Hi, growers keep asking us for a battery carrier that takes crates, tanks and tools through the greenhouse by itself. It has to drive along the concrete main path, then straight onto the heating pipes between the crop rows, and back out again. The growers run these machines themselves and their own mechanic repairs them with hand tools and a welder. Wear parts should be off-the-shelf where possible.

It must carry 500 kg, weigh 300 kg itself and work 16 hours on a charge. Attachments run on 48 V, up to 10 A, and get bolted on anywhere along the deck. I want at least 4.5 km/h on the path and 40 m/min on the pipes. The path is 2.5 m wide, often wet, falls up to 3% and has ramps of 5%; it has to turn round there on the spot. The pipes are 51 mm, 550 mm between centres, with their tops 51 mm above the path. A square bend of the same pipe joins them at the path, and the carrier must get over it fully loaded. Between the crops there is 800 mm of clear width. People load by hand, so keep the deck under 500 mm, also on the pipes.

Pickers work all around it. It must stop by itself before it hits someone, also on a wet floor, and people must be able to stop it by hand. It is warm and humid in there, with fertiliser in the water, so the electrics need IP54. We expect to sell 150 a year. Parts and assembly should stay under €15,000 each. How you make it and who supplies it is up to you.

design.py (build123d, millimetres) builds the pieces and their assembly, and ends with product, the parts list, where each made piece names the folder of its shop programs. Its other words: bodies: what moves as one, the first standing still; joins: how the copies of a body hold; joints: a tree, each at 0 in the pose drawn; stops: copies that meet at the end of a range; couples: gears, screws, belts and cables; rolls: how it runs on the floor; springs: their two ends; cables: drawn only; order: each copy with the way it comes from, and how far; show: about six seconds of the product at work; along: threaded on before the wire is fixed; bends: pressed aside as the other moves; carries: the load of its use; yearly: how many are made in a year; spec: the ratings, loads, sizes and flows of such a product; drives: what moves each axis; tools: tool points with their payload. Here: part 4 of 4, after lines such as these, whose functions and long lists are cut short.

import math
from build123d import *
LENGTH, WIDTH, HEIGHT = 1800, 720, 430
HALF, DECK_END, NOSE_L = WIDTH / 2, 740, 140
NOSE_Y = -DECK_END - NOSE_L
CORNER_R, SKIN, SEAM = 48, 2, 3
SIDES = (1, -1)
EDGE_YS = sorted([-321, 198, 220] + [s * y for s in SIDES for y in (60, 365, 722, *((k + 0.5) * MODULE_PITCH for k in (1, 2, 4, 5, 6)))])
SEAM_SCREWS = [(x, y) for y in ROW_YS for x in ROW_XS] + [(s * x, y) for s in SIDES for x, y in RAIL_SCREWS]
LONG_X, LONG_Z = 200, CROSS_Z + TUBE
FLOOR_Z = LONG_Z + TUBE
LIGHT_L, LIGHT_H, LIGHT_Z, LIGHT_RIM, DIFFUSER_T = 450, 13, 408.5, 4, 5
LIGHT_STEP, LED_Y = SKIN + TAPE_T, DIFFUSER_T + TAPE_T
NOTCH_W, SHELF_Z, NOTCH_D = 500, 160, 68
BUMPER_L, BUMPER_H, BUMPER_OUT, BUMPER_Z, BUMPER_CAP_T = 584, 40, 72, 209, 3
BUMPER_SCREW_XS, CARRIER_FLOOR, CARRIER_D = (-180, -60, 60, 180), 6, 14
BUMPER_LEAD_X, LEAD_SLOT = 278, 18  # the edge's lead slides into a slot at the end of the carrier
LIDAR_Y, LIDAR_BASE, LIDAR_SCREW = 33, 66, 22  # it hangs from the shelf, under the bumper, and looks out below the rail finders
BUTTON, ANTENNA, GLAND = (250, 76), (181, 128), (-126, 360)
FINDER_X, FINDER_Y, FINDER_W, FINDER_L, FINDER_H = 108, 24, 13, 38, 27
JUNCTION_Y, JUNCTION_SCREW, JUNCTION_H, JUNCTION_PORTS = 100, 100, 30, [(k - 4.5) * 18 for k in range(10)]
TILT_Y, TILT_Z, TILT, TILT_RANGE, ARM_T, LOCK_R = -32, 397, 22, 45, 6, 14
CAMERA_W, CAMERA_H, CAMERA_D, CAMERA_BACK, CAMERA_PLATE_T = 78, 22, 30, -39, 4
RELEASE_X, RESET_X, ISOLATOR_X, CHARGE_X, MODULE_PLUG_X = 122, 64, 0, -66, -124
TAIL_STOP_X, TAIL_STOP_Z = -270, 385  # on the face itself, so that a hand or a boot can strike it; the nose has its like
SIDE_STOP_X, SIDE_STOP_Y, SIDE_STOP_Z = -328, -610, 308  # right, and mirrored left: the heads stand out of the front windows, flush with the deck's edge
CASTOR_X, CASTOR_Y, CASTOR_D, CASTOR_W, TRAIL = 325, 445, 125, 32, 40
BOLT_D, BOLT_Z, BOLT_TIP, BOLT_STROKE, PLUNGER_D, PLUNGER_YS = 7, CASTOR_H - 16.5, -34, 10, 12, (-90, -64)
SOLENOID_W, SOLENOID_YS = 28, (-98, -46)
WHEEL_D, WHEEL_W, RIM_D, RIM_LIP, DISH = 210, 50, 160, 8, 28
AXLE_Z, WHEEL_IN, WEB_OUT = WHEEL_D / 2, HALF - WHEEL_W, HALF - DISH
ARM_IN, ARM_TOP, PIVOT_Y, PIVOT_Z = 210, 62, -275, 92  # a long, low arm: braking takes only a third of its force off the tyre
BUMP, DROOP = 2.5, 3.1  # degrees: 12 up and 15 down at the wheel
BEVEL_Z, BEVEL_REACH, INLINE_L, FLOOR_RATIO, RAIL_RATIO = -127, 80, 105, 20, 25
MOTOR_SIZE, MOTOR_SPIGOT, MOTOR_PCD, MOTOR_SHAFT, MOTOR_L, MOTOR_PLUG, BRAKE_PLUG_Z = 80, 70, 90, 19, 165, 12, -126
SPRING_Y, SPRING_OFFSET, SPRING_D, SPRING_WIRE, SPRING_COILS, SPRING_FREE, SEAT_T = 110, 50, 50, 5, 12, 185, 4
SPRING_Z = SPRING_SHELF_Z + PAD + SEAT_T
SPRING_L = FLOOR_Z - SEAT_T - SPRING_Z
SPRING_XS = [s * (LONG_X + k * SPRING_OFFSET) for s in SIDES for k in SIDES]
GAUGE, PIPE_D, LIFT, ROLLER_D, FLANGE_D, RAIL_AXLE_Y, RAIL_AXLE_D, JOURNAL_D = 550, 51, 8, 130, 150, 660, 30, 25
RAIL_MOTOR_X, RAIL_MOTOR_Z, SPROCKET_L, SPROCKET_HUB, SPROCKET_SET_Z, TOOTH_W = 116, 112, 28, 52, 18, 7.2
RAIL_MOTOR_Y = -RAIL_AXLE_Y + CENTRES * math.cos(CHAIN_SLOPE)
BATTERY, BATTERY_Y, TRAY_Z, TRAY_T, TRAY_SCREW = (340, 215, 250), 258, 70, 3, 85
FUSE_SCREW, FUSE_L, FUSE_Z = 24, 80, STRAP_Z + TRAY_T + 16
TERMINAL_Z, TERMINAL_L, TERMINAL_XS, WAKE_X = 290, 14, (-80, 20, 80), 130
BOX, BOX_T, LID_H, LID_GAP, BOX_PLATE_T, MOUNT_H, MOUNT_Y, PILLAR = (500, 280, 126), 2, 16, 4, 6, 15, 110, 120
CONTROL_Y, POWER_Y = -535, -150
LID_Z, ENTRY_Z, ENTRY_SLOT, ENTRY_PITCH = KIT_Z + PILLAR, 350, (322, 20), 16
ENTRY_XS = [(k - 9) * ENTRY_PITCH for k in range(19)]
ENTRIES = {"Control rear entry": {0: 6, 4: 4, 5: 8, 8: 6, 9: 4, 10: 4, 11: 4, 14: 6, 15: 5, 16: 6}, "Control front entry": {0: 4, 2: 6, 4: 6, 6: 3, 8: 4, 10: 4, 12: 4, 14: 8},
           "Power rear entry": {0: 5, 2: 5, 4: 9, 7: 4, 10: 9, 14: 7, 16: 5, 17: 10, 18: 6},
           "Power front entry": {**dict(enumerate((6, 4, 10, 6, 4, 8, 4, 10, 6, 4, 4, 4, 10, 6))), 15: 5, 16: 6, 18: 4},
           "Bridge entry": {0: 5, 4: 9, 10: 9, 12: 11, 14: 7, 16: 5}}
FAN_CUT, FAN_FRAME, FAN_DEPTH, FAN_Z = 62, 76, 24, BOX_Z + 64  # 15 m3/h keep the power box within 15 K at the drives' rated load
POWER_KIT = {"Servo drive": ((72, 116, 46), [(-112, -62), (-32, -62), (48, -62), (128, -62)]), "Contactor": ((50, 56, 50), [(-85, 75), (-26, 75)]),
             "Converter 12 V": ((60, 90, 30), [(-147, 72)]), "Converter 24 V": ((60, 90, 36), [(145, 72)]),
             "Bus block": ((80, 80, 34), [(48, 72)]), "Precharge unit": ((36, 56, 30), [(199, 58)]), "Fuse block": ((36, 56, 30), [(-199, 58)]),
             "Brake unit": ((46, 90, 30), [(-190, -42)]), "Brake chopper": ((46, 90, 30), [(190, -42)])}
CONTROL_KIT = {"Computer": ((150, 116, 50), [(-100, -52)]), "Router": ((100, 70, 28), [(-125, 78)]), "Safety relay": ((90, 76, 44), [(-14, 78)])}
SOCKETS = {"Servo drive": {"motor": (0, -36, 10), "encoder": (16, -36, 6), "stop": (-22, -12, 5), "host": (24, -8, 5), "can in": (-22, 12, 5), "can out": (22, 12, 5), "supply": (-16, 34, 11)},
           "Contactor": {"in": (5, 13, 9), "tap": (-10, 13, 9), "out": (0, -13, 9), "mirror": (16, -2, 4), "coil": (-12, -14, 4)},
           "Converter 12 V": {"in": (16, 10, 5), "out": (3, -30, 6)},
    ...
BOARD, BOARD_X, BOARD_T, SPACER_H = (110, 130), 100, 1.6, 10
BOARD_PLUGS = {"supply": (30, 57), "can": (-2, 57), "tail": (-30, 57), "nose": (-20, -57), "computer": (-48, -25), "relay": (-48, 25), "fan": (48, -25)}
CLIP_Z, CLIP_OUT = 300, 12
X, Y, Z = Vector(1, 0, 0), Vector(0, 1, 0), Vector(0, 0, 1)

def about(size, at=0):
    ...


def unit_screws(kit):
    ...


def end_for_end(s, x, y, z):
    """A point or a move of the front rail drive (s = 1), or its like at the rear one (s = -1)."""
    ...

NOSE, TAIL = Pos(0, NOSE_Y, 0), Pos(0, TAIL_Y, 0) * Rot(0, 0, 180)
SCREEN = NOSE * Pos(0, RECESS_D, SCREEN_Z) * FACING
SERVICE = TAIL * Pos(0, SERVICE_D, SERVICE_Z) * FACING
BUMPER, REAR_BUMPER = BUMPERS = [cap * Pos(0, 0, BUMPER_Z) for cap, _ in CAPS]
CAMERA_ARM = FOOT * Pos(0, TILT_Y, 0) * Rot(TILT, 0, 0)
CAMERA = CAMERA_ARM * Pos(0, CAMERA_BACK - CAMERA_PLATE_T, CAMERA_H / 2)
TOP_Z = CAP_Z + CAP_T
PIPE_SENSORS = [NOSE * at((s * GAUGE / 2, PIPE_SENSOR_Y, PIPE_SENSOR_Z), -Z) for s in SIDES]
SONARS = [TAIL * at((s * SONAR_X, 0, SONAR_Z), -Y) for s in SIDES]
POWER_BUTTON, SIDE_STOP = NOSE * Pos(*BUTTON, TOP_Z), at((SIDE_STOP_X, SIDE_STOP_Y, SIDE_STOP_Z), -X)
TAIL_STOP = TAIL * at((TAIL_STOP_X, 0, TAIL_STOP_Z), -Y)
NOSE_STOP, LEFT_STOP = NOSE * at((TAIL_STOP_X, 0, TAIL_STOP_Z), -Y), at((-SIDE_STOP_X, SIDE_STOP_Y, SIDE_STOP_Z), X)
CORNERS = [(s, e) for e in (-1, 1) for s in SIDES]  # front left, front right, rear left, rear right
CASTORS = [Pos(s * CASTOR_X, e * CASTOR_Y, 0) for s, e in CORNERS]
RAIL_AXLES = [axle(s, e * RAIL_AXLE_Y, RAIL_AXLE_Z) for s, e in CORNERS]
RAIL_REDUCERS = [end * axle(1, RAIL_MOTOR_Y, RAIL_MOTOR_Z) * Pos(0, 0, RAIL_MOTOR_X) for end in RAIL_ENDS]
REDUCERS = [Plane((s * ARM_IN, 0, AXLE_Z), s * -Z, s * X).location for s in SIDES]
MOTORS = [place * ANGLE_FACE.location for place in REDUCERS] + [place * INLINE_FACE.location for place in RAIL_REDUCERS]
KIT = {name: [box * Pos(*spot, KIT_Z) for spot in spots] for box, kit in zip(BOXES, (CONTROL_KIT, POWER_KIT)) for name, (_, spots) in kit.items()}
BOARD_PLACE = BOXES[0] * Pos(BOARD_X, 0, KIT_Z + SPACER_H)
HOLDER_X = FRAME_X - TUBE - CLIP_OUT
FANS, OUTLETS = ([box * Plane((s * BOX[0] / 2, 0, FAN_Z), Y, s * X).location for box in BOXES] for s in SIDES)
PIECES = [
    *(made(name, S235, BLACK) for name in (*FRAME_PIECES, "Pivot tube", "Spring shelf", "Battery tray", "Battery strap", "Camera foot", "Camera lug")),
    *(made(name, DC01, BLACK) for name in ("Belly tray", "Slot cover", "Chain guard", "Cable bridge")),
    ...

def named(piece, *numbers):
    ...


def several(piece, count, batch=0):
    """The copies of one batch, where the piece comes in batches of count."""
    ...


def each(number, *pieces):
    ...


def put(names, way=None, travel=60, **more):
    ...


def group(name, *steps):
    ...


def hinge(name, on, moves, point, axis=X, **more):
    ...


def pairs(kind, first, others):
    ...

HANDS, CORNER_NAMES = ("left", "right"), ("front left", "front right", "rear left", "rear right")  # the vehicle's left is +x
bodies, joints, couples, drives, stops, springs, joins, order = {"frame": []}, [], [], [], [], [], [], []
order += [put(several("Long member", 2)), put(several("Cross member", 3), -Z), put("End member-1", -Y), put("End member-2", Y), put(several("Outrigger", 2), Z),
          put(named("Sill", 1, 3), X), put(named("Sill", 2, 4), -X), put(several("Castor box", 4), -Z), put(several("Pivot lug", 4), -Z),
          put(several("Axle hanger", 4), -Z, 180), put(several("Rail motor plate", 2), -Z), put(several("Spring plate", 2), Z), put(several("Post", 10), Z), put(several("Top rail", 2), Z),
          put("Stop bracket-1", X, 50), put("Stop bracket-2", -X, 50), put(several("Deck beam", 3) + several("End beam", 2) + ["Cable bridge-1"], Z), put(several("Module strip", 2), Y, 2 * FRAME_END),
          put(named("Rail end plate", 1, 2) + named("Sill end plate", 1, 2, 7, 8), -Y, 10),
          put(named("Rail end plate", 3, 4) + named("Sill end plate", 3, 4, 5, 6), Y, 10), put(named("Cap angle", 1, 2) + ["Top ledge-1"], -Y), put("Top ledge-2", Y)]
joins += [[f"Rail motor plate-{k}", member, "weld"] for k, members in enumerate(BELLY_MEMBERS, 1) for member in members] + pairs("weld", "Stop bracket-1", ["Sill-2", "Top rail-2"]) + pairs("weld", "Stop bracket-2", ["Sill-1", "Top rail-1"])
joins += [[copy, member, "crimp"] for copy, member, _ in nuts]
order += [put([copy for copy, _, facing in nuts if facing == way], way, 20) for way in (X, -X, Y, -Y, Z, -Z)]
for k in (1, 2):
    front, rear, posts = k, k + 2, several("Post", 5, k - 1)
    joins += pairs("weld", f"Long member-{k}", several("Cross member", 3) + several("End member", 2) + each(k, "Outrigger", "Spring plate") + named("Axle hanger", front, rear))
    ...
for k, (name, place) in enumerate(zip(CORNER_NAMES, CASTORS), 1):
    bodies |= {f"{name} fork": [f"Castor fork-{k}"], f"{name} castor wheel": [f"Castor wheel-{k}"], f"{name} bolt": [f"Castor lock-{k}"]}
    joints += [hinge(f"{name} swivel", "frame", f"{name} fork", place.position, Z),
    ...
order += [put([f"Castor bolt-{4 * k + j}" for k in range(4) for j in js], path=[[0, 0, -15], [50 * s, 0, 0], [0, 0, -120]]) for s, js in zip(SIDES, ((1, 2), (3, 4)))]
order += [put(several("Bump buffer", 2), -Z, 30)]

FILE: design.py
# Floor drives on their sprung arms
for k, (hand, s) in enumerate(zip(HANDS, SIDES), 1):
    out, arm, wheel, two = s * X, f"{hand} arm", f"{hand} wheel", lambda piece: several(piece, 2, k - 1)
    motor, reducer = each(k, "Motor stator", "Motor rotor", "Motor brake", "Motor encoder"), each(k, "Floor reducer case", "Floor reducer output", "Floor reducer sun", "Floor reducer input")
    bodies |= {arm: each(k, "Swing arm", "Pivot tube", "Spring shelf", "Hub housing", "Outer spacer", "Bore circlip", "Floor reducer case", "Motor stator", "Motor brake", "Motor encoder")
               + two("Pivot bush") + two("Hub bearing outer") + two("Spring seat") + several("Housing screw", 4, k - 1) + several("Motor screw", 4, k - 1),
               wheel: each(k, "Stub shaft", "Bearing spacer", "Hub key", "Wheel hub", "Hub washer", "Hub nut", "Rim", "Tyre", "Floor reducer output", "Reducer key")
               + two("Hub bearing inner") + several("Wheel screw", 5, k - 1),
               f"{hand} sun": [f"Floor reducer sun-{k}"], f"{hand} rotor": each(k, "Motor rotor", "Floor reducer input")}
    joints += [hinge(f"{hand} suspension", "frame", arm, (s * LONG_X, PIVOT_Y, PIVOT_Z), range=[-DROOP, BUMP], holds_by="load"),  # the floor holds it against its springs
               hinge(wheel, arm, wheel, (s * (HALF - WHEEL_W / 2), 0, AXLE_Z)), hinge(f"{hand} sun", arm, f"{hand} sun", REDUCERS[k - 1].position),
               hinge(f"{hand} rotor", arm, f"{hand} rotor", MOTORS[k - 1].position, Y)]
    couples += [{"follows": f"{hand} sun", "drive": wheel, "ratio": FLOOR_RATIO, "between": each(k, "Floor reducer sun", "Floor reducer output"), "unit": True},
                {"follows": f"{hand} rotor", "drive": f"{hand} sun", "ratio": s, "between": each(k, "Floor reducer input", "Floor reducer sun"), "unit": True}]
    drives += [{"joint": wheel, "by": each(k, "Motor stator", "Motor rotor"), "rated": 40, "peak": 100, "speed": 760, "brake": True}]  # 5 km/h
    stops += [{"joint": f"{hand} suspension", "at": BUMP, "between": each(k, "Swing arm", "Long member")},
              {"joint": f"{hand} suspension", "at": -DROOP, "between": [f"Spring shelf-{k}", two("Droop nut")[0]]}]
    springs += [{"copy": copy, "from": ["frame", [x, SPRING_Y, SPRING_Z + SPRING_L]], "to": [arm, [x, SPRING_Y, SPRING_Z]]} for copy, x in zip(two("Spring"), SPRING_XS[2 * k - 2:])]
    joins += pairs("weld", f"Swing arm-{k}", each(k, "Pivot tube", "Spring shelf")) + pairs("press", f"Pivot tube-{k}", two("Pivot bush"))
    joins += pairs("press", f"Stub shaft-{k}", two("Hub bearing inner")) + [[*each(k, "Tyre", "Rim"), "overmould"]]
    joins += [[*each(k, "Floor reducer input", "Motor rotor"), "clamp"], [*each(k, "Bore circlip", "Hub housing"), "snap"]]
    first, second = 2 * k - 1, 2 * k
    order += [group(f"{hand} hub", put(f"Hub housing-{k}"), put(f"Stub shaft-{k}", -out, 140), put(each(first, "Hub bearing outer", "Hub bearing inner"), out, 110),
                    put(each(k, "Bearing spacer", "Outer spacer"), out, 100), put(each(second, "Hub bearing outer", "Hub bearing inner"), out, 80), put(f"Bore circlip-{k}", out)),
              group(f"{hand} gearmotor", put(reducer), put(f"Reducer key-{k}", Z, 20), put(motor, -Y), put(several("Motor screw", 4, k - 1), -Y, 190)),
              group(f"{hand} drive", put(f"Swing arm-{k}"), put(f"Pivot tube-{k}", -out, 110), put(f"Spring shelf-{k}", Z), put(f"Pivot bush-{first}", out, 30), put(f"Pivot bush-{second}", -out, 30),
                    put(f"@{hand} gearmotor", -out), put(f"@{hand} hub", out), put(several("Housing screw", 4, k - 1), out, 140), put(f"Hub key-{k}", path=[[0, 0, 5], [60 * s, 0, 0]]),
                    put(f"Wheel hub-{k}", out), put(f"Hub washer-{k}", out, 30), put(f"Hub nut-{k}", out, 30)),
              put(f"@{hand} drive", -Z, 200), put(f"Pivot pin-{k}", out, 150), put(f"Pin screw-{k}", out, 110)]
for k, x in enumerate(SPRING_XS, 1):
    s = math.copysign(1, x)
    order += [group(f"spring {k}", put(f"Spring seat-{k}"), put(f"Spring-{k}", Z, 30), put(f"Spring seat-{k + 4}", Z, 30)),
              put(f"@spring {k}", path=[[35 * s, 0, 0], [0, -14, 0], [110 * s, 0, 0]] if abs(x) > LONG_X else [[-60 * s, 0, 0], [0, 0, 220]])]
# The springs go in with the arms hanging low; a jack under each arm then squeezes them until the nuts go on.
order += [put(several("Droop bolt", 4), Z, 210), put(several("Droop nut", 4), -Z, 40)]
for k, (hand, s) in enumerate(zip(HANDS, SIDES), 1):
    order += [group(f"{hand} tyred rim", put(f"Rim-{k}"), put(f"Tyre-{k}", s * X)), put(f"@{hand} tyred rim", s * X), put(several("Wheel screw", 5, k - 1), s * X, 40)]

# Rail gear
for k, (e, name, output, rotor) in enumerate(((1, "front rail axle", "rail output", "rail rotor"), (-1, "rear rail axle", "rear rail output", "rear rail rotor")), 1):
    out, aft, two, moves = e * X, e * Y, lambda piece: several(piece, 2, k - 1), lambda *path: [list(end_for_end(e, *move)) for move in path]
    motor, reducer = each(k + 2, "Motor stator", "Motor rotor", "Motor brake", "Motor encoder"), each(k, "Rail reducer case", "Rail reducer output", "Rail reducer input")
    (motor_key, axle_key), (motor_screw, axle_screw) = two("Sprocket key"), two("Sprocket set screw")
    bodies |= {name: [*each(k, "Rail axle", "Axle sprocket"), axle_key, axle_screw] + two("Driven roller") + two("Roller tread") + two("Axle bearing insert")
               + two("Insert set screw") + two("Roller key") + two("End washer") + two("Roller screw"),
               output: [*each(k, "Rail reducer output", "Motor sprocket"), motor_key, motor_screw], rotor: [motor[1], reducer[2]]}
    joints += [hinge(name, "frame", name, RAIL_AXLES[2 * k - 2].position), *(hinge(body, "frame", body, RAIL_REDUCERS[k - 1].position) for body in (output, rotor))]
    couples += [{"follows": output, "drive": name, "between": each(k, "Motor sprocket", "Axle sprocket"), "belt": f"Chain-{k}"},
                {"follows": rotor, "drive": output, "ratio": RAIL_RATIO, "between": each(k, "Rail reducer input", "Rail reducer output"), "unit": True}]
    drives += [{"joint": name, "by": motor[:2], "rated": 50, "peak": 150, "speed": 720, "brake": True}]  # 49 m/min
    joins += [[reducer[2], motor[1], "clamp"], [*each(k, "Shoe sleeve", "Chain shoe"), "press"], [*each(k, "Slot cover", "Belly tray"), "weld"], [*each(k, "Hatch plug", "Belly tray"), "snap"]]
    steps = [put(f"Rail axle-{k}"), put(axle_key, Z, 20), put(f"Axle sprocket-{k}", out, 180), put(axle_screw, -aft, 20)]
    for j, s in enumerate(SIDES, 2 * k - 1):
        joins += [[*each(j, "Roller tread", "Driven roller"), "overmould"]]
        steps += [put(each(j, "Axle bearing housing", "Axle bearing insert"), s * X, 130), put(f"Insert set screw-{j}", -Z, 40), put(f"Roller key-{j}", Z, 20),
                  group(f"roller {j}", put(f"Driven roller-{j}"), put(f"Roller tread-{j}", s * X)),
                  put(f"@roller {j}", s * X, 80), put(f"End washer-{j}", s * X, 20), put(f"Roller screw-{j}", s * X, 30)]
    order += [group(f"{name} gearmotor", put(reducer), put(motor_key, Z, 20), put(motor, -out), put(several("Motor screw", 4, k + 1), -out, 190)),
              put(f"@{name} gearmotor", path=moves((-56, 0, 0), (0, 0, -150))), put(several("Reducer screw", 4, k - 1), out, 30),
              put(f"Motor sprocket-{k}", out, 40), put(motor_screw, -aft, 25), group(f"{name} set", *steps), put(f"@{name} set", -Z, 160),
              *(put(several(piece, 2, j), -s * X, 32) for j, s in enumerate(SIDES, 2 * k - 2) for piece in ("Bearing washer", "Bearing bolt")),
              put(f"Chain-{k}", in_place="opened"), group(f"shoe {k}", put(f"Chain shoe-{k}"), put(f"Shoe sleeve-{k}", out, 40)), put(f"@shoe {k}", Z, 110),
              put(f"Shoe screw-{k}", path=moves((48, 0, 0), (0, 45, 0), (0, 0, -200))), put(f"Chain guard-{k}", path=moves((0, 0, 100), (-140, 0, 0), (0, 400, 0), (0, 0, 220))), put(two("Guard screw"), Z, 15),
              group(f"tray {k}", put(f"Belly tray-{k}"), put(f"Slot cover-{k}", Z)), put(f"@tray {k}", -Z, 200),
              put(several("Belly screw", 2, 2 * k - 2), -Z, 170), put(several("Belly screw", 2, 2 * k - 1), aft, 20),
              put(f"Hatch plug-{k}", path=moves((6, 0, 0), (0, 60, 0), (0, 0, -150)))]

# Battery and electrical boxes
order += [put("Battery tray-1", path=[[0, -10, 0], [0, 0, 370]]), put(several("Tray screw", 4), Z, 25), put("Battery-1", path=[[0, 0, 32], [0, -6, 0], [0, 0, 340]]),
          group("strap", put("Battery strap-1"), put(several("Battery pad", 2), -Z, 20)), put("@strap", Z, 200), put(named("Tray screw", 5, 6), Z, 25), put("Fuse holder-1", Z), put(several("Fuse screw", 2), Z, 12),
          put("Bridge entry-1", Y, 15), put(several("Cable holder", 3), -X, 16), put(several("Cable holder", 3, 1), X, 16), put("Stop button-2", -X), put("Button nut-4", X, 40), put("Stop button-4", X), put("Button nut-6", -X, 40), put(several("Rubber mount", 8), Z, 20)]
joins += pairs("glue", "Battery strap-1", several("Battery pad", 2)) + [["Bridge entry-1", "Cable bridge-1", "snap"]]
count, lids = 0, []  # the lids go on when nose and tail are plugged in
for k, (plate, kit) in enumerate((("Control plate", CONTROL_KIT), ("Power plate", POWER_KIT)), 1):
    steps = [put(f"{plate}-1"), put([copy for name, (_, spots) in kit.items() for copy in several(name, len(spots))], Z),
             put(named("Unit screw", *range(count + 1, (count := count + len(unit_screws(kit))) + 1)), Z, 12)]
    steps += [put(several("Board spacer", 4), Z, 10), put("Controller board-1", Z), put(several("Board screw", 4), Z, 10)] * (k == 1)
    (rear, front), seals = each(1, *list(ENTRIES)[2 * k - 2:2 * k]), several("Corner seal", 4, k - 1)
    order += [group(f"box {k}", put(f"Electrical box-{k}"), put(seals, in_place="poured"), put(rear, Y, 15), put(front, -Y, 15), put(f"Filter fan-{k}", X, 30), put(f"Outlet filter-{k}", -X, 15)),
              put(f"@box {k}", Z, 180),
              group(plate.lower(), *steps), put(f"@{plate.lower()}", Z, 180), put(several("Pillar", 4, k - 1), Z, 15)]
    lids += [group(f"lid {k}", put(f"Lid-{k}"), put(f"Lid gasket-{k}", -Z, 30)), put(f"@lid {k}", Z, 70), put(several("Lid screw seal", 4, k - 1), Z, 10), put(several("Lid screw", 4, k - 1), Z, 15)]
    joins += [[*each(k, "Lid gasket", "Lid"), "glue"], *pairs("snap", f"Electrical box-{k}", [rear, front, *each(k, "Filter fan", "Outlet filter")]), *pairs("glue", f"Electrical box-{k}", seals)]

# Nose and tail are TIG-welded, ground flush and coated, then fitted out on the bench.
joins += pairs("weld", "Nose shell-1", each(1, "Nose top", "Nose shelf", "Recess wall", "Screen pan", "Foot backing")) + pairs("weld", "Recess wall-1", ["Nose shelf-1", *several("Sensor plate", 2)])
joins += pairs("weld", "Tail shell-1", each(1, "Tail top", "Tail shelf", "Service pan")) + pairs("weld", "Tail top-1", named("Cap angle", 3, 4))
joins += pairs("press", "Nose shelf-1", several("Lug nut", 2) + several("Junction nut", 2) + several("Bracket nut", 4))
joins += [["Foot backing-1", "Screen pan-1", "weld"], ["Camera lug-1", "Camera foot-1", "weld"]]
joins += pairs("press", "Tail shelf-1", several("Lug nut", 2, 1) + several("Junction nut", 2, 1))
joins += pairs("glue", "Light tape-1", ["Light diffuser-1", "Nose shell-1"]) + pairs("glue", "Light tape-2", ["Light diffuser-1", "LED bar-1"])
joins += pairs("glue", "Screen case-1", each(1, "Screen bezel", "Screen display")) + pairs("snap", "Nose shelf-1", several("Grommet", 2)) + [["Nose shell-1", "Grommet-3", "snap"], ["Tail shell-1", "Grommet-4", "snap"]]
LOOK = -Y.rotate(Axis.X, TILT)
bodies["camera"] = each(1, "Camera arm", "Camera plate", "Depth camera") + several("Arm screw", 2) + several("Camera screw", 2)
joints += [hinge("camera tilt", "frame", "camera", CAMERA_ARM.position, range=[-TILT, TILT_RANGE - TILT], holds_by=["Camera lug-1", "Camera arm-1"])]
stops += [{"joint": "camera tilt", "at": end, "between": ["Camera arm-1", "Lock screw-1"]} for end in (-TILT, TILT_RANGE - TILT)]
for k, s in enumerate(SIDES, 1):
    joins += pairs("glue", f"Safety edge-{k}", several("Bumper cap", 2, k - 1))
    order += [group(f"bumper {k}", put(f"Bumper carrier-{k}"), put(f"Safety edge-{k}", s * X, BUMPER_L + 10),
                    *(put(several(piece, 2, k - 1)[j], s * way, 20) for piece in ("Bumper cap", "Bumper cap screw") for j, way in enumerate((X, -X))))]
order += [
    group("nose shelf", put("Nose shelf-1"), put(several("Lug nut", 2), -Y, 10), put(several("Junction nut", 2), -Z, 10), put(several("Bracket nut", 4), Z, 10)),
    group("camera", put("Camera arm-1"), put("Camera plate-1", LOOK, 20), put(several("Arm screw", 2), LOOK, 15), put("Depth camera-1", LOOK, 20), put(several("Camera screw", 2), -LOOK, 15)),
    group("camera foot", put("Camera foot-1"), put("Camera lug-1", -Y, 20)),
    group("light", put("Light diffuser-1"), put("Light tape-1", -Y, 10), put("Light tape-2", Y, 10)),
    group("nose", put("Nose shell-1"), put("Screen pan-1", Y), put("Foot backing-1", Y), put("Recess wall-1", Y), put("Sensor plate-1", X, 20), put("Sensor plate-2", -X, 20),
          put("@nose shelf", Y, 160), put("Nose top-1", Z), put("@light", Y, 20), put("LED bar-1", Y, 20),
          put(several("Grommet", 2), Z, 10), put("Lidar-1", -Z, 80), put(several("Lidar screw", 4), Z, 14), put(["Push button-1", "Antenna-1"], Z, 40), put(["Button nut-1", "Antenna nut-1"], -Z, 35),
          put(several("Pipe sensor", 2), -Z), put(several("Sensor nut", 2), Z, 36), put(several("Finder bracket", 2), -Z, 30), put(several("Bracket screw", 4), -Z, 12),
          put(several("Rail finder", 2), -Z, 40), put(several("Finder screw", 2), -X, 14), put(several("Finder screw", 2, 1), X, 14),
          put("Junction box-1", Z, 20), put(several("Junction screw", 2), Z, 14), put(each(1, "Screen case", "Screen bezel", "Screen display"), -Y), put(several("Screen screw", 4), Y, 10),
          put("@bumper 1", -Y, 20), put(several("Bumper screw", 4), Y, 12), put("Grommet-3", Y, 10), put("Cable gland-1", -Y, 15), put("Gland nut-1", Y, 15), put("Stop button-3", -Y), put("Button nut-5", Y, 55),
          put("@camera foot", -Y, 20), put(several("Foot screw", 2), -Y, 14), put("@camera", -Y, 30), put("Tilt screw-1", X, 30), put(["Tilt nut-1", "Lock screw-1"], -X, 15)),
    group("tail shelf", put("Tail shelf-1"), put(several("Lug nut", 2, 1), Y, 10), put(several("Junction nut", 2, 1), -Z, 10)),
    group("tail", put("Tail shell-1"), put("Service pan-1", -Y), put("@tail shelf", -Y, 200), put("Tail top-1", Z), put(named("Cap angle", 3, 4), -Y),
          put(["Push button-2", *each(1, "Stop button", "Isolator", "Charge socket", "Module socket", "Release socket"), *several("Ultrasonic sensor", 2)], Y, 100),
          put(named("Button nut", 2, 3) + several("Panel nut", 6), -Y, 55), put("Junction box-2", Z, 20), put(several("Junction screw", 2, 1), Z, 14),
          put("@bumper 2", Y, 20), put(several("Bumper screw", 4, 1), -Y, 12), put("Grommet-4", -Y, 10)),
    put("@nose", -Y, 100), put("@tail", Y, 100), put(several("Top screw", 2), Z, 15), put(several("Tail screw", 2), -Y, 55),
    *(put(f"Lug screw-{k}", path=[[0, -55 * e, 0], [30 * s, 0, 0], [0, 0, 220]]) for k, (s, e) in enumerate(CORNERS, 1)), *lids,
    put("Side panel-1", X), put("Side panel-2", -X), put(several("Panel screw", 8), X, 20), put(several("Panel screw", 8, 1), -X, 20),
    put(each(1, "Front deck", "Middle deck", "Rear deck"), Z), put(several("Deck screw", 2 * len(EDGE_YS)) + several("Seam screw", len(SEAM_SCREWS)), Z, 15)]


def lead(d, finish, *points, first="frame"):
    """A cable through points, with its corners rounded to 3.5 diameters; its first point is on the body first."""
    points, through = [Vector(p) for p in points], []
    ways = [(b - a).normalized() for a, b in zip(points, points[1:])]
    stations = [(points[0], ways[0])]
    for corner, a, b in zip(points[1:], ways, ways[1:]):
        leg = max(3.5 * d * math.tan(math.radians(a.get_angle(b)) / 2), d)
        stations += [(corner - a * leg, a), (corner + b * leg, b)]
    for point, way in (*stations, (points[-1], ways[-1])):
        if not through or (point - Vector(through[-1][1])).dot(way) > 0.5:
            through.append(["frame" if through else first, list(point), list(way)])
    through[-1][1] = list(points[-1])
    return {"d": d, "finish": finish, "through": through}


def hop(d, finish, a, b, z=ENTRY_Z):
    """A cable that rises from one terminal and drops onto another."""
    return lead(d, finish, a, (a[0], a[1], z), (b[0], b[1], z), b)


def terminal(name, socket, number=1):
    """The floor of a socket on top of a unit."""
    return tuple(KIT[name][number - 1].position + (*SOCKETS[name][socket][:2], {**POWER_KIT, **CONTROL_KIT}[name][0][2]))


def plug(name):
    return tuple(BOARD_PLACE.position + (*BOARD_PLUGS[name], BOARD_T))


def inward(k, wall, end, z=ENTRY_Z):
    """From membrane k of the box wall at y = wall to height z over a socket, and down into it."""
    mouth, over = Vector(ENTRY_XS[k], wall + math.copysign(18, end[1] - wall), ENTRY_Z), Vector(end[0], end[1], z)
    return [over, end] if math.isclose(over.X, mouth.X) and z == ENTRY_Z else [mouth, over, end]


def link(d, finish, k, control, power, z=ENTRY_Z):
    """A cable between the two boxes, through membrane k of each."""
    return lead(d, finish, *inward(k, CONTROL_REAR, control)[::-1], *inward(k, POWER_FRONT, power, z))


def port(cap, k, z):
    """Down from height z into a socket of a junction box."""
    return [(cap * Pos(JUNCTION_PORTS[k], JUNCTION_Y, height)).position for height in (z, SHELF_Z + SKIN + JUNCTION_H)]


def spot_on(place, *point):
    return (place * Pos(*point)).position


RED, DARK, ORANGE, GREY, YELLOW = "#b3261e rubber", "black rubber", "#d9731a rubber", "#6d7076 rubber", "#d9b514 rubber"
CONTROL_FRONT, CONTROL_REAR, POWER_FRONT, POWER_REAR = (y + s * BOX[1] / 2 for y in (CONTROL_Y, POWER_Y) for s in (-1, 1))
BATTERY_FRONT, BATTERY_REAR = about(BATTERY[1] + 2 * TERMINAL_L, BATTERY_Y)
GAP_Y, PLUG_Z, BRAKE_PLUG, LOCK_Y = CONTROL_REAR + 28, -MOTOR_L - MOTOR_PLUG, MOTOR_SIZE / 2 + MOTOR_PLUG, sum(SOLENOID_YS) / 2

# Rails and leads
# 48 V, 60 Ah battery with its BMS, 80 A (two floor drives at 20 A, 100 A together for seconds): plus through fuse and isolator to contactor 1, contactor 2 and the
#   bus block; minus to the bus block; 16 mm2. A wall charger gives 30 A through the charge socket, whose pilot contact blocks travel.
# On and off: one contact of the power button wakes the BMS, which switches the whole pack. The other tells the board, which shuts the computer down and
#   then sends the BMS to sleep over CAN.
# 48 V switched, each way fused in the bus block: four servo drives (40 A, 2 x 6 mm2), brake chopper (15 A) and module socket (10 A, its rating; both 2 x 1.5 mm2).
#   The chopper takes what the drives feed back when the pack is full or cut off. Each drive reaches its motor by one cable, and the encoder by another.
# 48 V unswitched: 16 mm2 from ahead of the contactors to the fuse block; 10 A and 5 A on 1 mm2 to the 24 V and 12 V converters, 3 A on 0.5 mm2 to the precharge unit.
# 24 V, three fused outputs: the brake unit (5 A: four brakes of 0.5 A, the drives' logic), the power box's fan (1 A) and the board (2 A). The board feeds the safety relay with
#   its lidar and coils, the control box's fan and, through the junction boxes, light bar, rail finders, pipe sensors, ultrasonic sensors, buttons and castor locks.
# 12 V, 8 A: computer, and from its sockets the screen, router and (5 V) camera. RS-232 joins computer and board. CAN: board, four drives, battery, module socket.
# Precharge: the contactors' coils hang on the precharge unit alone. Once enabled, it fills the drives' 4 mF through 22 Ohm, and feeds the coils only when the bus
#   stands at 95% of the pack (0.3 s; 70 A on closing). It gives up after 1 s. A module draws nothing until it is released over CAN. Each contactor's
#   mirror contact goes to the safety relay, which allows no start if one has welded.
# Stop circuit, two channels: the four stop buttons (nose and sides in series on one lead), both safety edges and the OSSDs of the lidar and the ultrasonic sensors go to the safety relay, which has three outputs.
#   "ramp" opens at once at every stop: the drives' quick-stop inputs drop, and the motors brake at 1 m/s2 while the relay watches the encoder echoes (SS1).
#   "drives" opens at standstill, or as soon as the ramp is left: the brake unit's two relays take the torque away (STO) and close the brakes, which then only hold.
#   "contactors" follows only for a stop button, an edge or a fault, and stays open until the reset button is pressed. After a field's stop the bus and the module
#   stay live, and the vehicle flashes and drives on 2 s after the field is clear.
# Brakes: each has its own lead (2 x 0.5 mm2) from the brake unit; a drive only signals when its brake may open. Dead vehicle: a hand-held 24 V pack with a
#   hold-to-run button, plugged into the release socket, feeds these four leads through diodes, past relays, drives and battery.
# Floor: full speed on falls to 3% with hollows and crests to 10 between the castors; ramps to 5% at 0.82 m/s. With 500 kg, wet (friction 0.4), and 0.25 s of reaction,
#   it stops from 5 km/h in 1.3 m on the level and in 2.1 m on 3% with the tyres 10 low. The lidar's field grows with the speed, to 2.4 m ahead of the bumper.
#   On the rail and in reverse it runs at 0.82 m/s at most and stops in 0.7 m; the rear field is 0.9 m.
# Docking: at 0.08 m/s at most, the lidar's field narrows to the body's width, and no field is muted. An edge switches within 8, the reaction takes 20, and braking 3 on the level
#   and 9 on 5% with the tyres 10 low: 37 at most of the edge's 42.
# Each lead has the cores that its unit needs, and ends in its unit's keyed socket; the plugs are left off
cables = [
    # battery and main circuit
    lead(9, RED, (TERMINAL_XS[2], BATTERY_FRONT, TERMINAL_Z), (TERMINAL_XS[2], 90, TERMINAL_Z), (0, 90, FUSE_Z), (0, BATTERY_Y - FUSE_L / 2, FUSE_Z)),
    lead(9, RED, (0, BATTERY_Y + FUSE_L / 2, FUSE_Z), (0, 400, FUSE_Z), (ENTRY_XS[10], 490, ENTRY_Z), (ENTRY_XS[10], 680, ENTRY_Z), spot_on(SERVICE, -6, 6, -90), spot_on(SERVICE, -6, 6, -45)),
    lead(9, RED, spot_on(SERVICE, 6, -6, -45), spot_on(SERVICE, 6, -6, -100), (ENTRY_XS[4], 620, ENTRY_Z), *inward(4, POWER_REAR, terminal("Contactor", "in"))),
    lead(9, DARK, (TERMINAL_XS[1], BATTERY_FRONT, TERMINAL_Z), (TERMINAL_XS[1], 100, TERMINAL_Z), (ENTRY_XS[10], 30, ENTRY_Z), *inward(10, POWER_REAR, terminal("Bus block", "minus"))),
    lead(11, DARK, (-CHARGE_X, BATTERY_REAR, TERMINAL_Z), (-CHARGE_X, 420, TERMINAL_Z), (ENTRY_XS[12], 510, ENTRY_Z), (ENTRY_XS[12], 620, ENTRY_Z),
         spot_on(SERVICE, CHARGE_X, 0, -110), spot_on(SERVICE, CHARGE_X, 0, -36)),
    hop(9, RED, terminal("Contactor", "out"), terminal("Contactor", "in", 2), 362),
    hop(9, RED, terminal("Contactor", "out", 2), terminal("Bus block", "plus"), 366),
    *(hop(11, ORANGE, terminal("Bus block", f"drive {k}"), terminal("Servo drive", "supply", k), z) for k, z in enumerate((358, 362, 370, 358), 1)),
    hop(6, DARK, terminal("Bus block", "chopper"), terminal("Brake chopper", "bus"), 338),
    lead(7, DARK, spot_on(SERVICE, MODULE_PLUG_X + 6, 0, -36), spot_on(SERVICE, MODULE_PLUG_X + 6, 0, -110), (ENTRY_XS[14], 620, ENTRY_Z), *inward(14, POWER_REAR, terminal("Bus block", "module"))),
    # fused branches
    hop(9, RED, terminal("Contactor", "tap"), terminal("Fuse block", "plus"), 362),
    hop(6, DARK, terminal("Bus block", "return"), terminal("Fuse block", "minus"), 374),
    hop(5, DARK, terminal("Fuse block", "12 V"), terminal("Converter 12 V", "in"), 338),
    hop(5, DARK, terminal("Fuse block", "24 V"), terminal("Converter 24 V", "in"), 374),
    hop(4, DARK, terminal("Fuse block", "precharge"), terminal("Precharge unit", "in"), 366),
    hop(4, DARK, terminal("Precharge unit", "out"), terminal("Bus block", "precharge"), 322),
    # motors and encoders: right, front rail, left and rear rail on drives 1 to 4
    *(lead(d, finish, spot_on(MOTORS[k], x, 0, PLUG_Z), spot_on(MOTORS[k], x, 0, PLUG_Z - reach), (ENTRY_XS[hole + 5 * s], POWER_FRONT - back, ENTRY_Z),
           *inward(hole + 5 * s, POWER_FRONT, terminal("Servo drive", socket, 2 + s)), first=f"{hand} arm")
      for k, (hand, s) in enumerate(zip(HANDS, SIDES)) for d, finish, socket, x, reach, hole, back in ((10, ORANGE, "motor", 16, 70, 7, 44), (6, GREY, "encoder", -16, 92, 8, 60))),
    *(lead(d, finish, spot_on(MOTORS[2], x, 0, PLUG_Z), (-side, RAIL_MOTOR_Y, RAIL_MOTOR_Z + x), (-side, -378, RAIL_MOTOR_Z + x), (ENTRY_XS[hole], -372, 185 + x),
           (ENTRY_XS[hole], POWER_FRONT - 46, ENTRY_Z), *inward(hole, POWER_FRONT, terminal("Servo drive", socket, 2)))
      for d, finish, socket, x, side, hole in ((10, ORANGE, "motor", 16, 205, 7), (6, GREY, "encoder", -16, 191, 8))),
    *(lead(d, finish, spot_on(MOTORS[3], x, 0, PLUG_Z), (side, -RAIL_MOTOR_Y, RAIL_MOTOR_Z + x), (side, y, RAIL_MOTOR_Z + x), (ENTRY_XS[hole], y, 190),
           (ENTRY_XS[hole], y, ENTRY_Z), *inward(hole, POWER_REAR, terminal("Servo drive", socket, 4)))
      for d, finish, socket, x, side, y, hole in ((10, ORANGE, "motor", 16, 205, 410, 17), (6, GREY, "encoder", -16, 191, 396, 18))),
    # brakes, straight from the brake unit
    *(lead(4, YELLOW, spot_on(MOTORS[k], BRAKE_PLUG, 0, BRAKE_PLUG_Z), spot_on(MOTORS[k], BRAKE_PLUG + 32, 0, BRAKE_PLUG_Z), (s * 166, PIVOT_Y, 140), (s * 166, POWER_FRONT - 28, 140), (ENTRY_XS[hole], POWER_FRONT - 28, 300),
           (ENTRY_XS[hole], POWER_FRONT - 28, ENTRY_Z), *inward(hole, POWER_FRONT, terminal("Brake unit", f"brake {2 + s}"), z), first=f"{hand} arm")
      for k, (hand, s, hole, z) in enumerate(zip(HANDS, SIDES, (18, 1), (382, 326)))),

    lead(4, YELLOW, spot_on(MOTORS[2], BRAKE_PLUG, 0, BRAKE_PLUG_Z), spot_on(MOTORS[2], BRAKE_PLUG + 66, 0, BRAKE_PLUG_Z), (ENTRY_XS[6], POWER_FRONT - 80, 230),
         (ENTRY_XS[6], POWER_FRONT - 30, ENTRY_Z), *inward(6, POWER_FRONT, terminal("Brake unit", "brake 2"), 326)),
    lead(4, YELLOW, spot_on(MOTORS[3], BRAKE_PLUG, 0, BRAKE_PLUG_Z), spot_on(MOTORS[3], BRAKE_PLUG + 66, 0, BRAKE_PLUG_Z), (ENTRY_XS[7], 430, 300),
         (ENTRY_XS[7], 380, ENTRY_Z), *inward(7, POWER_REAR, terminal("Brake unit", "brake 4"), 362)),
    # 24 V, 12 V and data
    link(6, DARK, 16, plug("supply"), terminal("Converter 24 V", "board"), 322),
    link(6, DARK, 0, terminal("Computer", "supply"), terminal("Converter 12 V", "out"), 342),
    hop(5, DARK, terminal("Converter 24 V", "brakes"), terminal("Brake unit", "supply"), 322),
    *(lead(3, DARK, spot_on(fan, 0, 0, -BOX_T - FAN_DEPTH), (end[0], fan.position.Y, FAN_Z), (end[0], end[1], FAN_Z), end) for fan, end in zip(FANS, (plug("fan"), terminal("Converter 24 V", "fan")))),
    link(5, GREY, 15, plug("can"), terminal("Servo drive", "host", 3), 334),
    *(hop(5, GREY, terminal("Servo drive", "can out", k), terminal("Servo drive", "can in", k + 1), 342) for k in (1, 2, 3)),
    lead(5, GREY, (TERMINAL_XS[0], BATTERY_FRONT, TERMINAL_Z), (TERMINAL_XS[0], 100, TERMINAL_Z), (ENTRY_XS[2], 30, ENTRY_Z), *inward(2, POWER_REAR, terminal("Servo drive", "can in"), 346)),
    lead(5, GREY, spot_on(SERVICE, MODULE_PLUG_X - 6, 0, -36), spot_on(SERVICE, MODULE_PLUG_X - 6, 0, -110), (ENTRY_XS[16], 620, ENTRY_Z), *inward(16, POWER_REAR, terminal("Servo drive", "can out", 4), 378)),
    hop(5, GREY, terminal("Computer", "router"), terminal("Router", "lan"), 338),
    hop(4, GREY, terminal("Computer", "serial"), plug("computer"), 336),
    # stop circuit: ramp, torque and brakes, contactors, and their feedback
    hop(4, GREY, terminal("Safety relay", "board"), plug("relay"), 330),
    link(4, YELLOW, 4, terminal("Safety relay", "ramp"), terminal("Brake unit", "ramp"), 382),
    link(8, YELLOW, 5, terminal("Safety relay", "drives"), terminal("Brake unit", "relay"), 370),
    *(hop(5, YELLOW, terminal("Brake unit", f"drive {k}"), terminal("Servo drive", "stop", k), z) for k, z in enumerate((338, 354, 358, 362), 1)),
    link(4, YELLOW, 11, terminal("Safety relay", "contactors"), terminal("Precharge unit", "enable"), 362),
    *(hop(4, YELLOW, terminal("Precharge unit", f"coil {k}"), terminal("Contactor", "coil", k), z) for k, z in enumerate((382, 378), 1)),
    *(link(4, YELLOW, hole, terminal("Safety relay", f"mirror {k}"), terminal("Contactor", "mirror", k), z) for k, hole, z in ((1, 9, 334), (2, 10, 346))),
    lead(5, DARK, spot_on(SERVICE, RELEASE_X, 0, -36), spot_on(SERVICE, RELEASE_X, 0, -110), (ENTRY_XS[0], 620, ENTRY_Z), *inward(0, POWER_REAR, terminal("Brake unit", "release"), 338)),
    lead(4, YELLOW, spot_on(SIDE_STOP, 0, 0, -34), (-272, SIDE_STOP_Y, SIDE_STOP_Z), (-272, -704, SIDE_STOP_Z), (ENTRY_XS[8], -704, 320), (ENTRY_XS[8], -704, ENTRY_Z),
         *inward(8, CONTROL_FRONT, terminal("Safety relay", "button"))),
    lead(4, YELLOW, (SIDE_STOP_X + 34, SIDE_STOP_Y, SIDE_STOP_Z + 7), (TAIL_STOP_X - 4, SIDE_STOP_Y, SIDE_STOP_Z + 7), (TAIL_STOP_X - 4, -760, SIDE_STOP_Z + 7),
         spot_on(NOSE, TAIL_STOP_X - 4, 80, TAIL_STOP_Z), spot_on(NOSE, TAIL_STOP_X - 4, 34, TAIL_STOP_Z)),
    lead(4, YELLOW, spot_on(NOSE, TAIL_STOP_X + 4, 34, TAIL_STOP_Z), spot_on(NOSE, TAIL_STOP_X + 4, 60, TAIL_STOP_Z), spot_on(NOSE, 272, 60, TAIL_STOP_Z),
         (272, -760, SIDE_STOP_Z), (272, SIDE_STOP_Y, SIDE_STOP_Z), spot_on(LEFT_STOP, 0, 0, -34)),
    lead(4, YELLOW, spot_on(NOSE, 4, LIDAR_Y, SHELF_Z + 12), spot_on(NOSE, 4, LIDAR_Y, 200), spot_on(NOSE, 4, 72, 240), spot_on(NOSE, 4, 72, 340), (ENTRY_XS[10], -720, ENTRY_Z), *inward(10, CONTROL_FRONT, terminal("Safety relay", "lidar"))),
    lead(4, YELLOW, spot_on(BUMPER, BUMPER_LEAD_X, -CARRIER_FLOOR - 0.6, 0), spot_on(BUMPER, BUMPER_LEAD_X, 22, 0), spot_on(NOSE, BUMPER_LEAD_X, 22, 290), (ENTRY_XS[12], -750, 320),
         (ENTRY_XS[12], -710, ENTRY_Z), *inward(12, CONTROL_FRONT, terminal("Safety relay", "edge"))),
    # the tail's two trunks: edge, stop button and OSSDs to the safety relay; supply, locks, reset and warnings to the board
    *(lead(6, finish, *port(TAIL, k, 262)[::-1], (s * HOLDER_X, 660, CLIP_Z - 4), (s * HOLDER_X, GAP_Y, CLIP_Z - 4), (ENTRY_XS[hole], GAP_Y, CLIP_Z - 4), (ENTRY_XS[hole], GAP_Y, ENTRY_Z),
           *inward(hole, CONTROL_REAR, end, z)) for finish, k, s, hole, end, z in ((YELLOW, 7, -1, 8, terminal("Safety relay", "tail"), ENTRY_Z), (GREY, 2, 1, 14, plug("tail"), 326))),
    # nose
    lead(4, DARK, spot_on(CAMERA, -CAMERA_W / 2 - 19, -12, 0), spot_on(CAMERA, -84, -12, 0), spot_on(NOSE, GLAND[0], -44, GLAND[1]), spot_on(NOSE, GLAND[0], 110, GLAND[1]),
         (ENTRY_XS[0], -710, ENTRY_Z), *inward(0, CONTROL_FRONT, terminal("Computer", "camera")), first="camera"),
    lead(6, GREY, spot_on(NOSE, -3, LIDAR_Y, SHELF_Z + 12), spot_on(NOSE, -3, LIDAR_Y, 200), spot_on(NOSE, -3, 72, 240), spot_on(NOSE, -3, 72, 366), (ENTRY_XS[2], -730, ENTRY_Z), *inward(2, CONTROL_FRONT, terminal("Computer", "lidar"))),
    lead(6, DARK, spot_on(SCREEN, -50, 20, -26), spot_on(SCREEN, -50, 20, -70), (ENTRY_XS[4], -716, ENTRY_Z), *inward(4, CONTROL_FRONT, terminal("Computer", "screen"))),
    lead(3, DARK, spot_on(NOSE, *ANTENNA, TOP_Z - 12), spot_on(NOSE, *ANTENNA, 372), (ENTRY_XS[6], -750, 368), (ENTRY_XS[6], -700, ENTRY_Z), *inward(6, CONTROL_FRONT, terminal("Router", "antenna"))),
    lead(8, GREY, *port(NOSE, 9, 235)[::-1], (ENTRY_XS[14], NOSE_Y + JUNCTION_Y, ENTRY_Z), *inward(14, CONTROL_FRONT, plug("nose"))),
    *(lead(5, DARK, spot_on(place, 0, 0, -34), spot_on(place, 0, 0, -124), spot_on(NOSE, JUNCTION_PORTS[k], 60, 224), *port(NOSE, k, 224)) for place, k in zip(PIPE_SENSORS, (7, 1))),
    *(lead(4, DARK, spot_on(NOSE, s * FINDER_X, FINDER_Y, SHELF_Z + 4), spot_on(NOSE, s * FINDER_X, FINDER_Y, 210), *port(NOSE, k, 210)) for s, k in zip(SIDES, (6, 2))),
    lead(4, DARK, spot_on(NOSE, 200, LED_Y + 9, LIGHT_Z), spot_on(NOSE, 200, 44, LIGHT_Z), spot_on(NOSE, 200, 44, 242), *port(NOSE, 5, 242)),
    lead(4, DARK, spot_on(POWER_BUTTON, -4, 0, -30), spot_on(NOSE, BUTTON[0] - 4, BUTTON[1], 256), *port(NOSE, 4, 256)),
    lead(4, DARK, spot_on(POWER_BUTTON, 4, 0, -30), spot_on(NOSE, BUTTON[0] + 4, BUTTON[1], CLIP_Z - 24), (HOLDER_X, -740, CLIP_Z - 24), (HOLDER_X, -500, CLIP_Z - 24),
         (HOLDER_X, -400, CLIP_Z + 6), (HOLDER_X, 70, CLIP_Z + 6),
         (WAKE_X, 70, TERMINAL_Z), (WAKE_X, BATTERY_FRONT, TERMINAL_Z)),
    # tail
    *(lead(5, DARK, spot_on(place, 0, 0, -48), spot_on(place, 0, 0, -JUNCTION_Y), *port(TAIL, k, 226)) for place, k in zip(SONARS, (9, 0))),
    lead(4, DARK, spot_on(SERVICE, RESET_X, 0, -30), spot_on(SERVICE, RESET_X, 0, -60), *port(TAIL, 5, 240)),
    lead(4, YELLOW, spot_on(TAIL_STOP, 0, 0, -34), spot_on(TAIL_STOP, 0, 0, -70), spot_on(TAIL, TAIL_STOP_X, 70, 240), spot_on(TAIL, JUNCTION_PORTS[3], 70, 240), *port(TAIL, 3, 240)),
    lead(4, YELLOW, spot_on(REAR_BUMPER, BUMPER_LEAD_X, -CARRIER_FLOOR - 0.6, 0), spot_on(REAR_BUMPER, BUMPER_LEAD_X, 40, 0), spot_on(TAIL, JUNCTION_PORTS[6], 60, 214), *port(TAIL, 6, 214)),
    # castor locks
    *(lead(4, DARK, spot_on(place, -s * SOLENOID_W / 2, LOCK_Y, BOLT_Z), (s * 270, e * CASTOR_Y + LOCK_Y, BOLT_Z), (s * 270, e * CASTOR_Y + LOCK_Y, FLOOR_Z + 5), (s * 270, e * 750, FLOOR_Z + 5),
           spot_on(cap, JUNCTION_PORTS[k], JUNCTION_Y + 30, 236), *port(cap, k, 236)) for place, (s, e), cap, k in zip(CASTORS, CORNERS, (NOSE, NOSE, TAIL, TAIL), (8, 0, 1, 8))),
]

RUN = 900


def travel(mm):
    return {"roll": mm, **{f"{end} rail axle": math.degrees(2 * mm / ROLLER_D) for end in ("front", "rear")}}


def swivels(angle):
    return {f"{name} swivel": angle * s for name, (s, _) in zip(CORNER_NAMES, CORNERS)}


def locks(mm):
    return {f"{name} lock": mm for name in CORNER_NAMES}


product = {
    "name": "Greenhouse carrier for floor and pipe rail",
    "yearly": 150,
    "pieces": {name: words for piece in PIECES for name, words in piece.items()},
    "bodies": bodies, "joins": joins, "joints": joints, "stops": stops, "couples": couples, "drives": drives, "springs": springs,
    "bends": [each(k, "Bump buffer", "Swing arm") for k in (1, 2)], "cables": cables, "order": order,
    "rolls": {"along": [0, -1, 0], "wheels": [["left wheel", "Tyre-1"], ["right wheel", "Tyre-2"], *([f"{name} castor", f"Castor wheel-{k}"] for k, name in enumerate(CORNER_NAMES, 1))]},
    "tools": [{"on": "Middle deck-1", "at": [0, 0, HEIGHT], "payload_kg": 500}],
    "carries": [{"on": each(1, "Front deck", "Middle deck", "Rear deck"), "newtons": 4900}],
    "show": [{"light": True, "seconds": 0.3}, {"move": {"camera tilt": 18, **locks(BOLT_STROKE)}, "seconds": 0.6}, {"move": travel(RUN), "seconds": 2.2}, {"move": locks(0), "seconds": 0.2},
             {"move": {"camera tilt": -15, **swivels(180)}, "seconds": 0.8}, {"move": travel(0), "seconds": 2.2}, {"move": {"camera tilt": 0, **swivels(0)}, "seconds": 0.7}],
    "spec": {"grams": 300000, "volts": 48, "ip": 54, "run_hours": 16},  # IP54 holds for the boxes and the sealed units, and the body round them is open
}
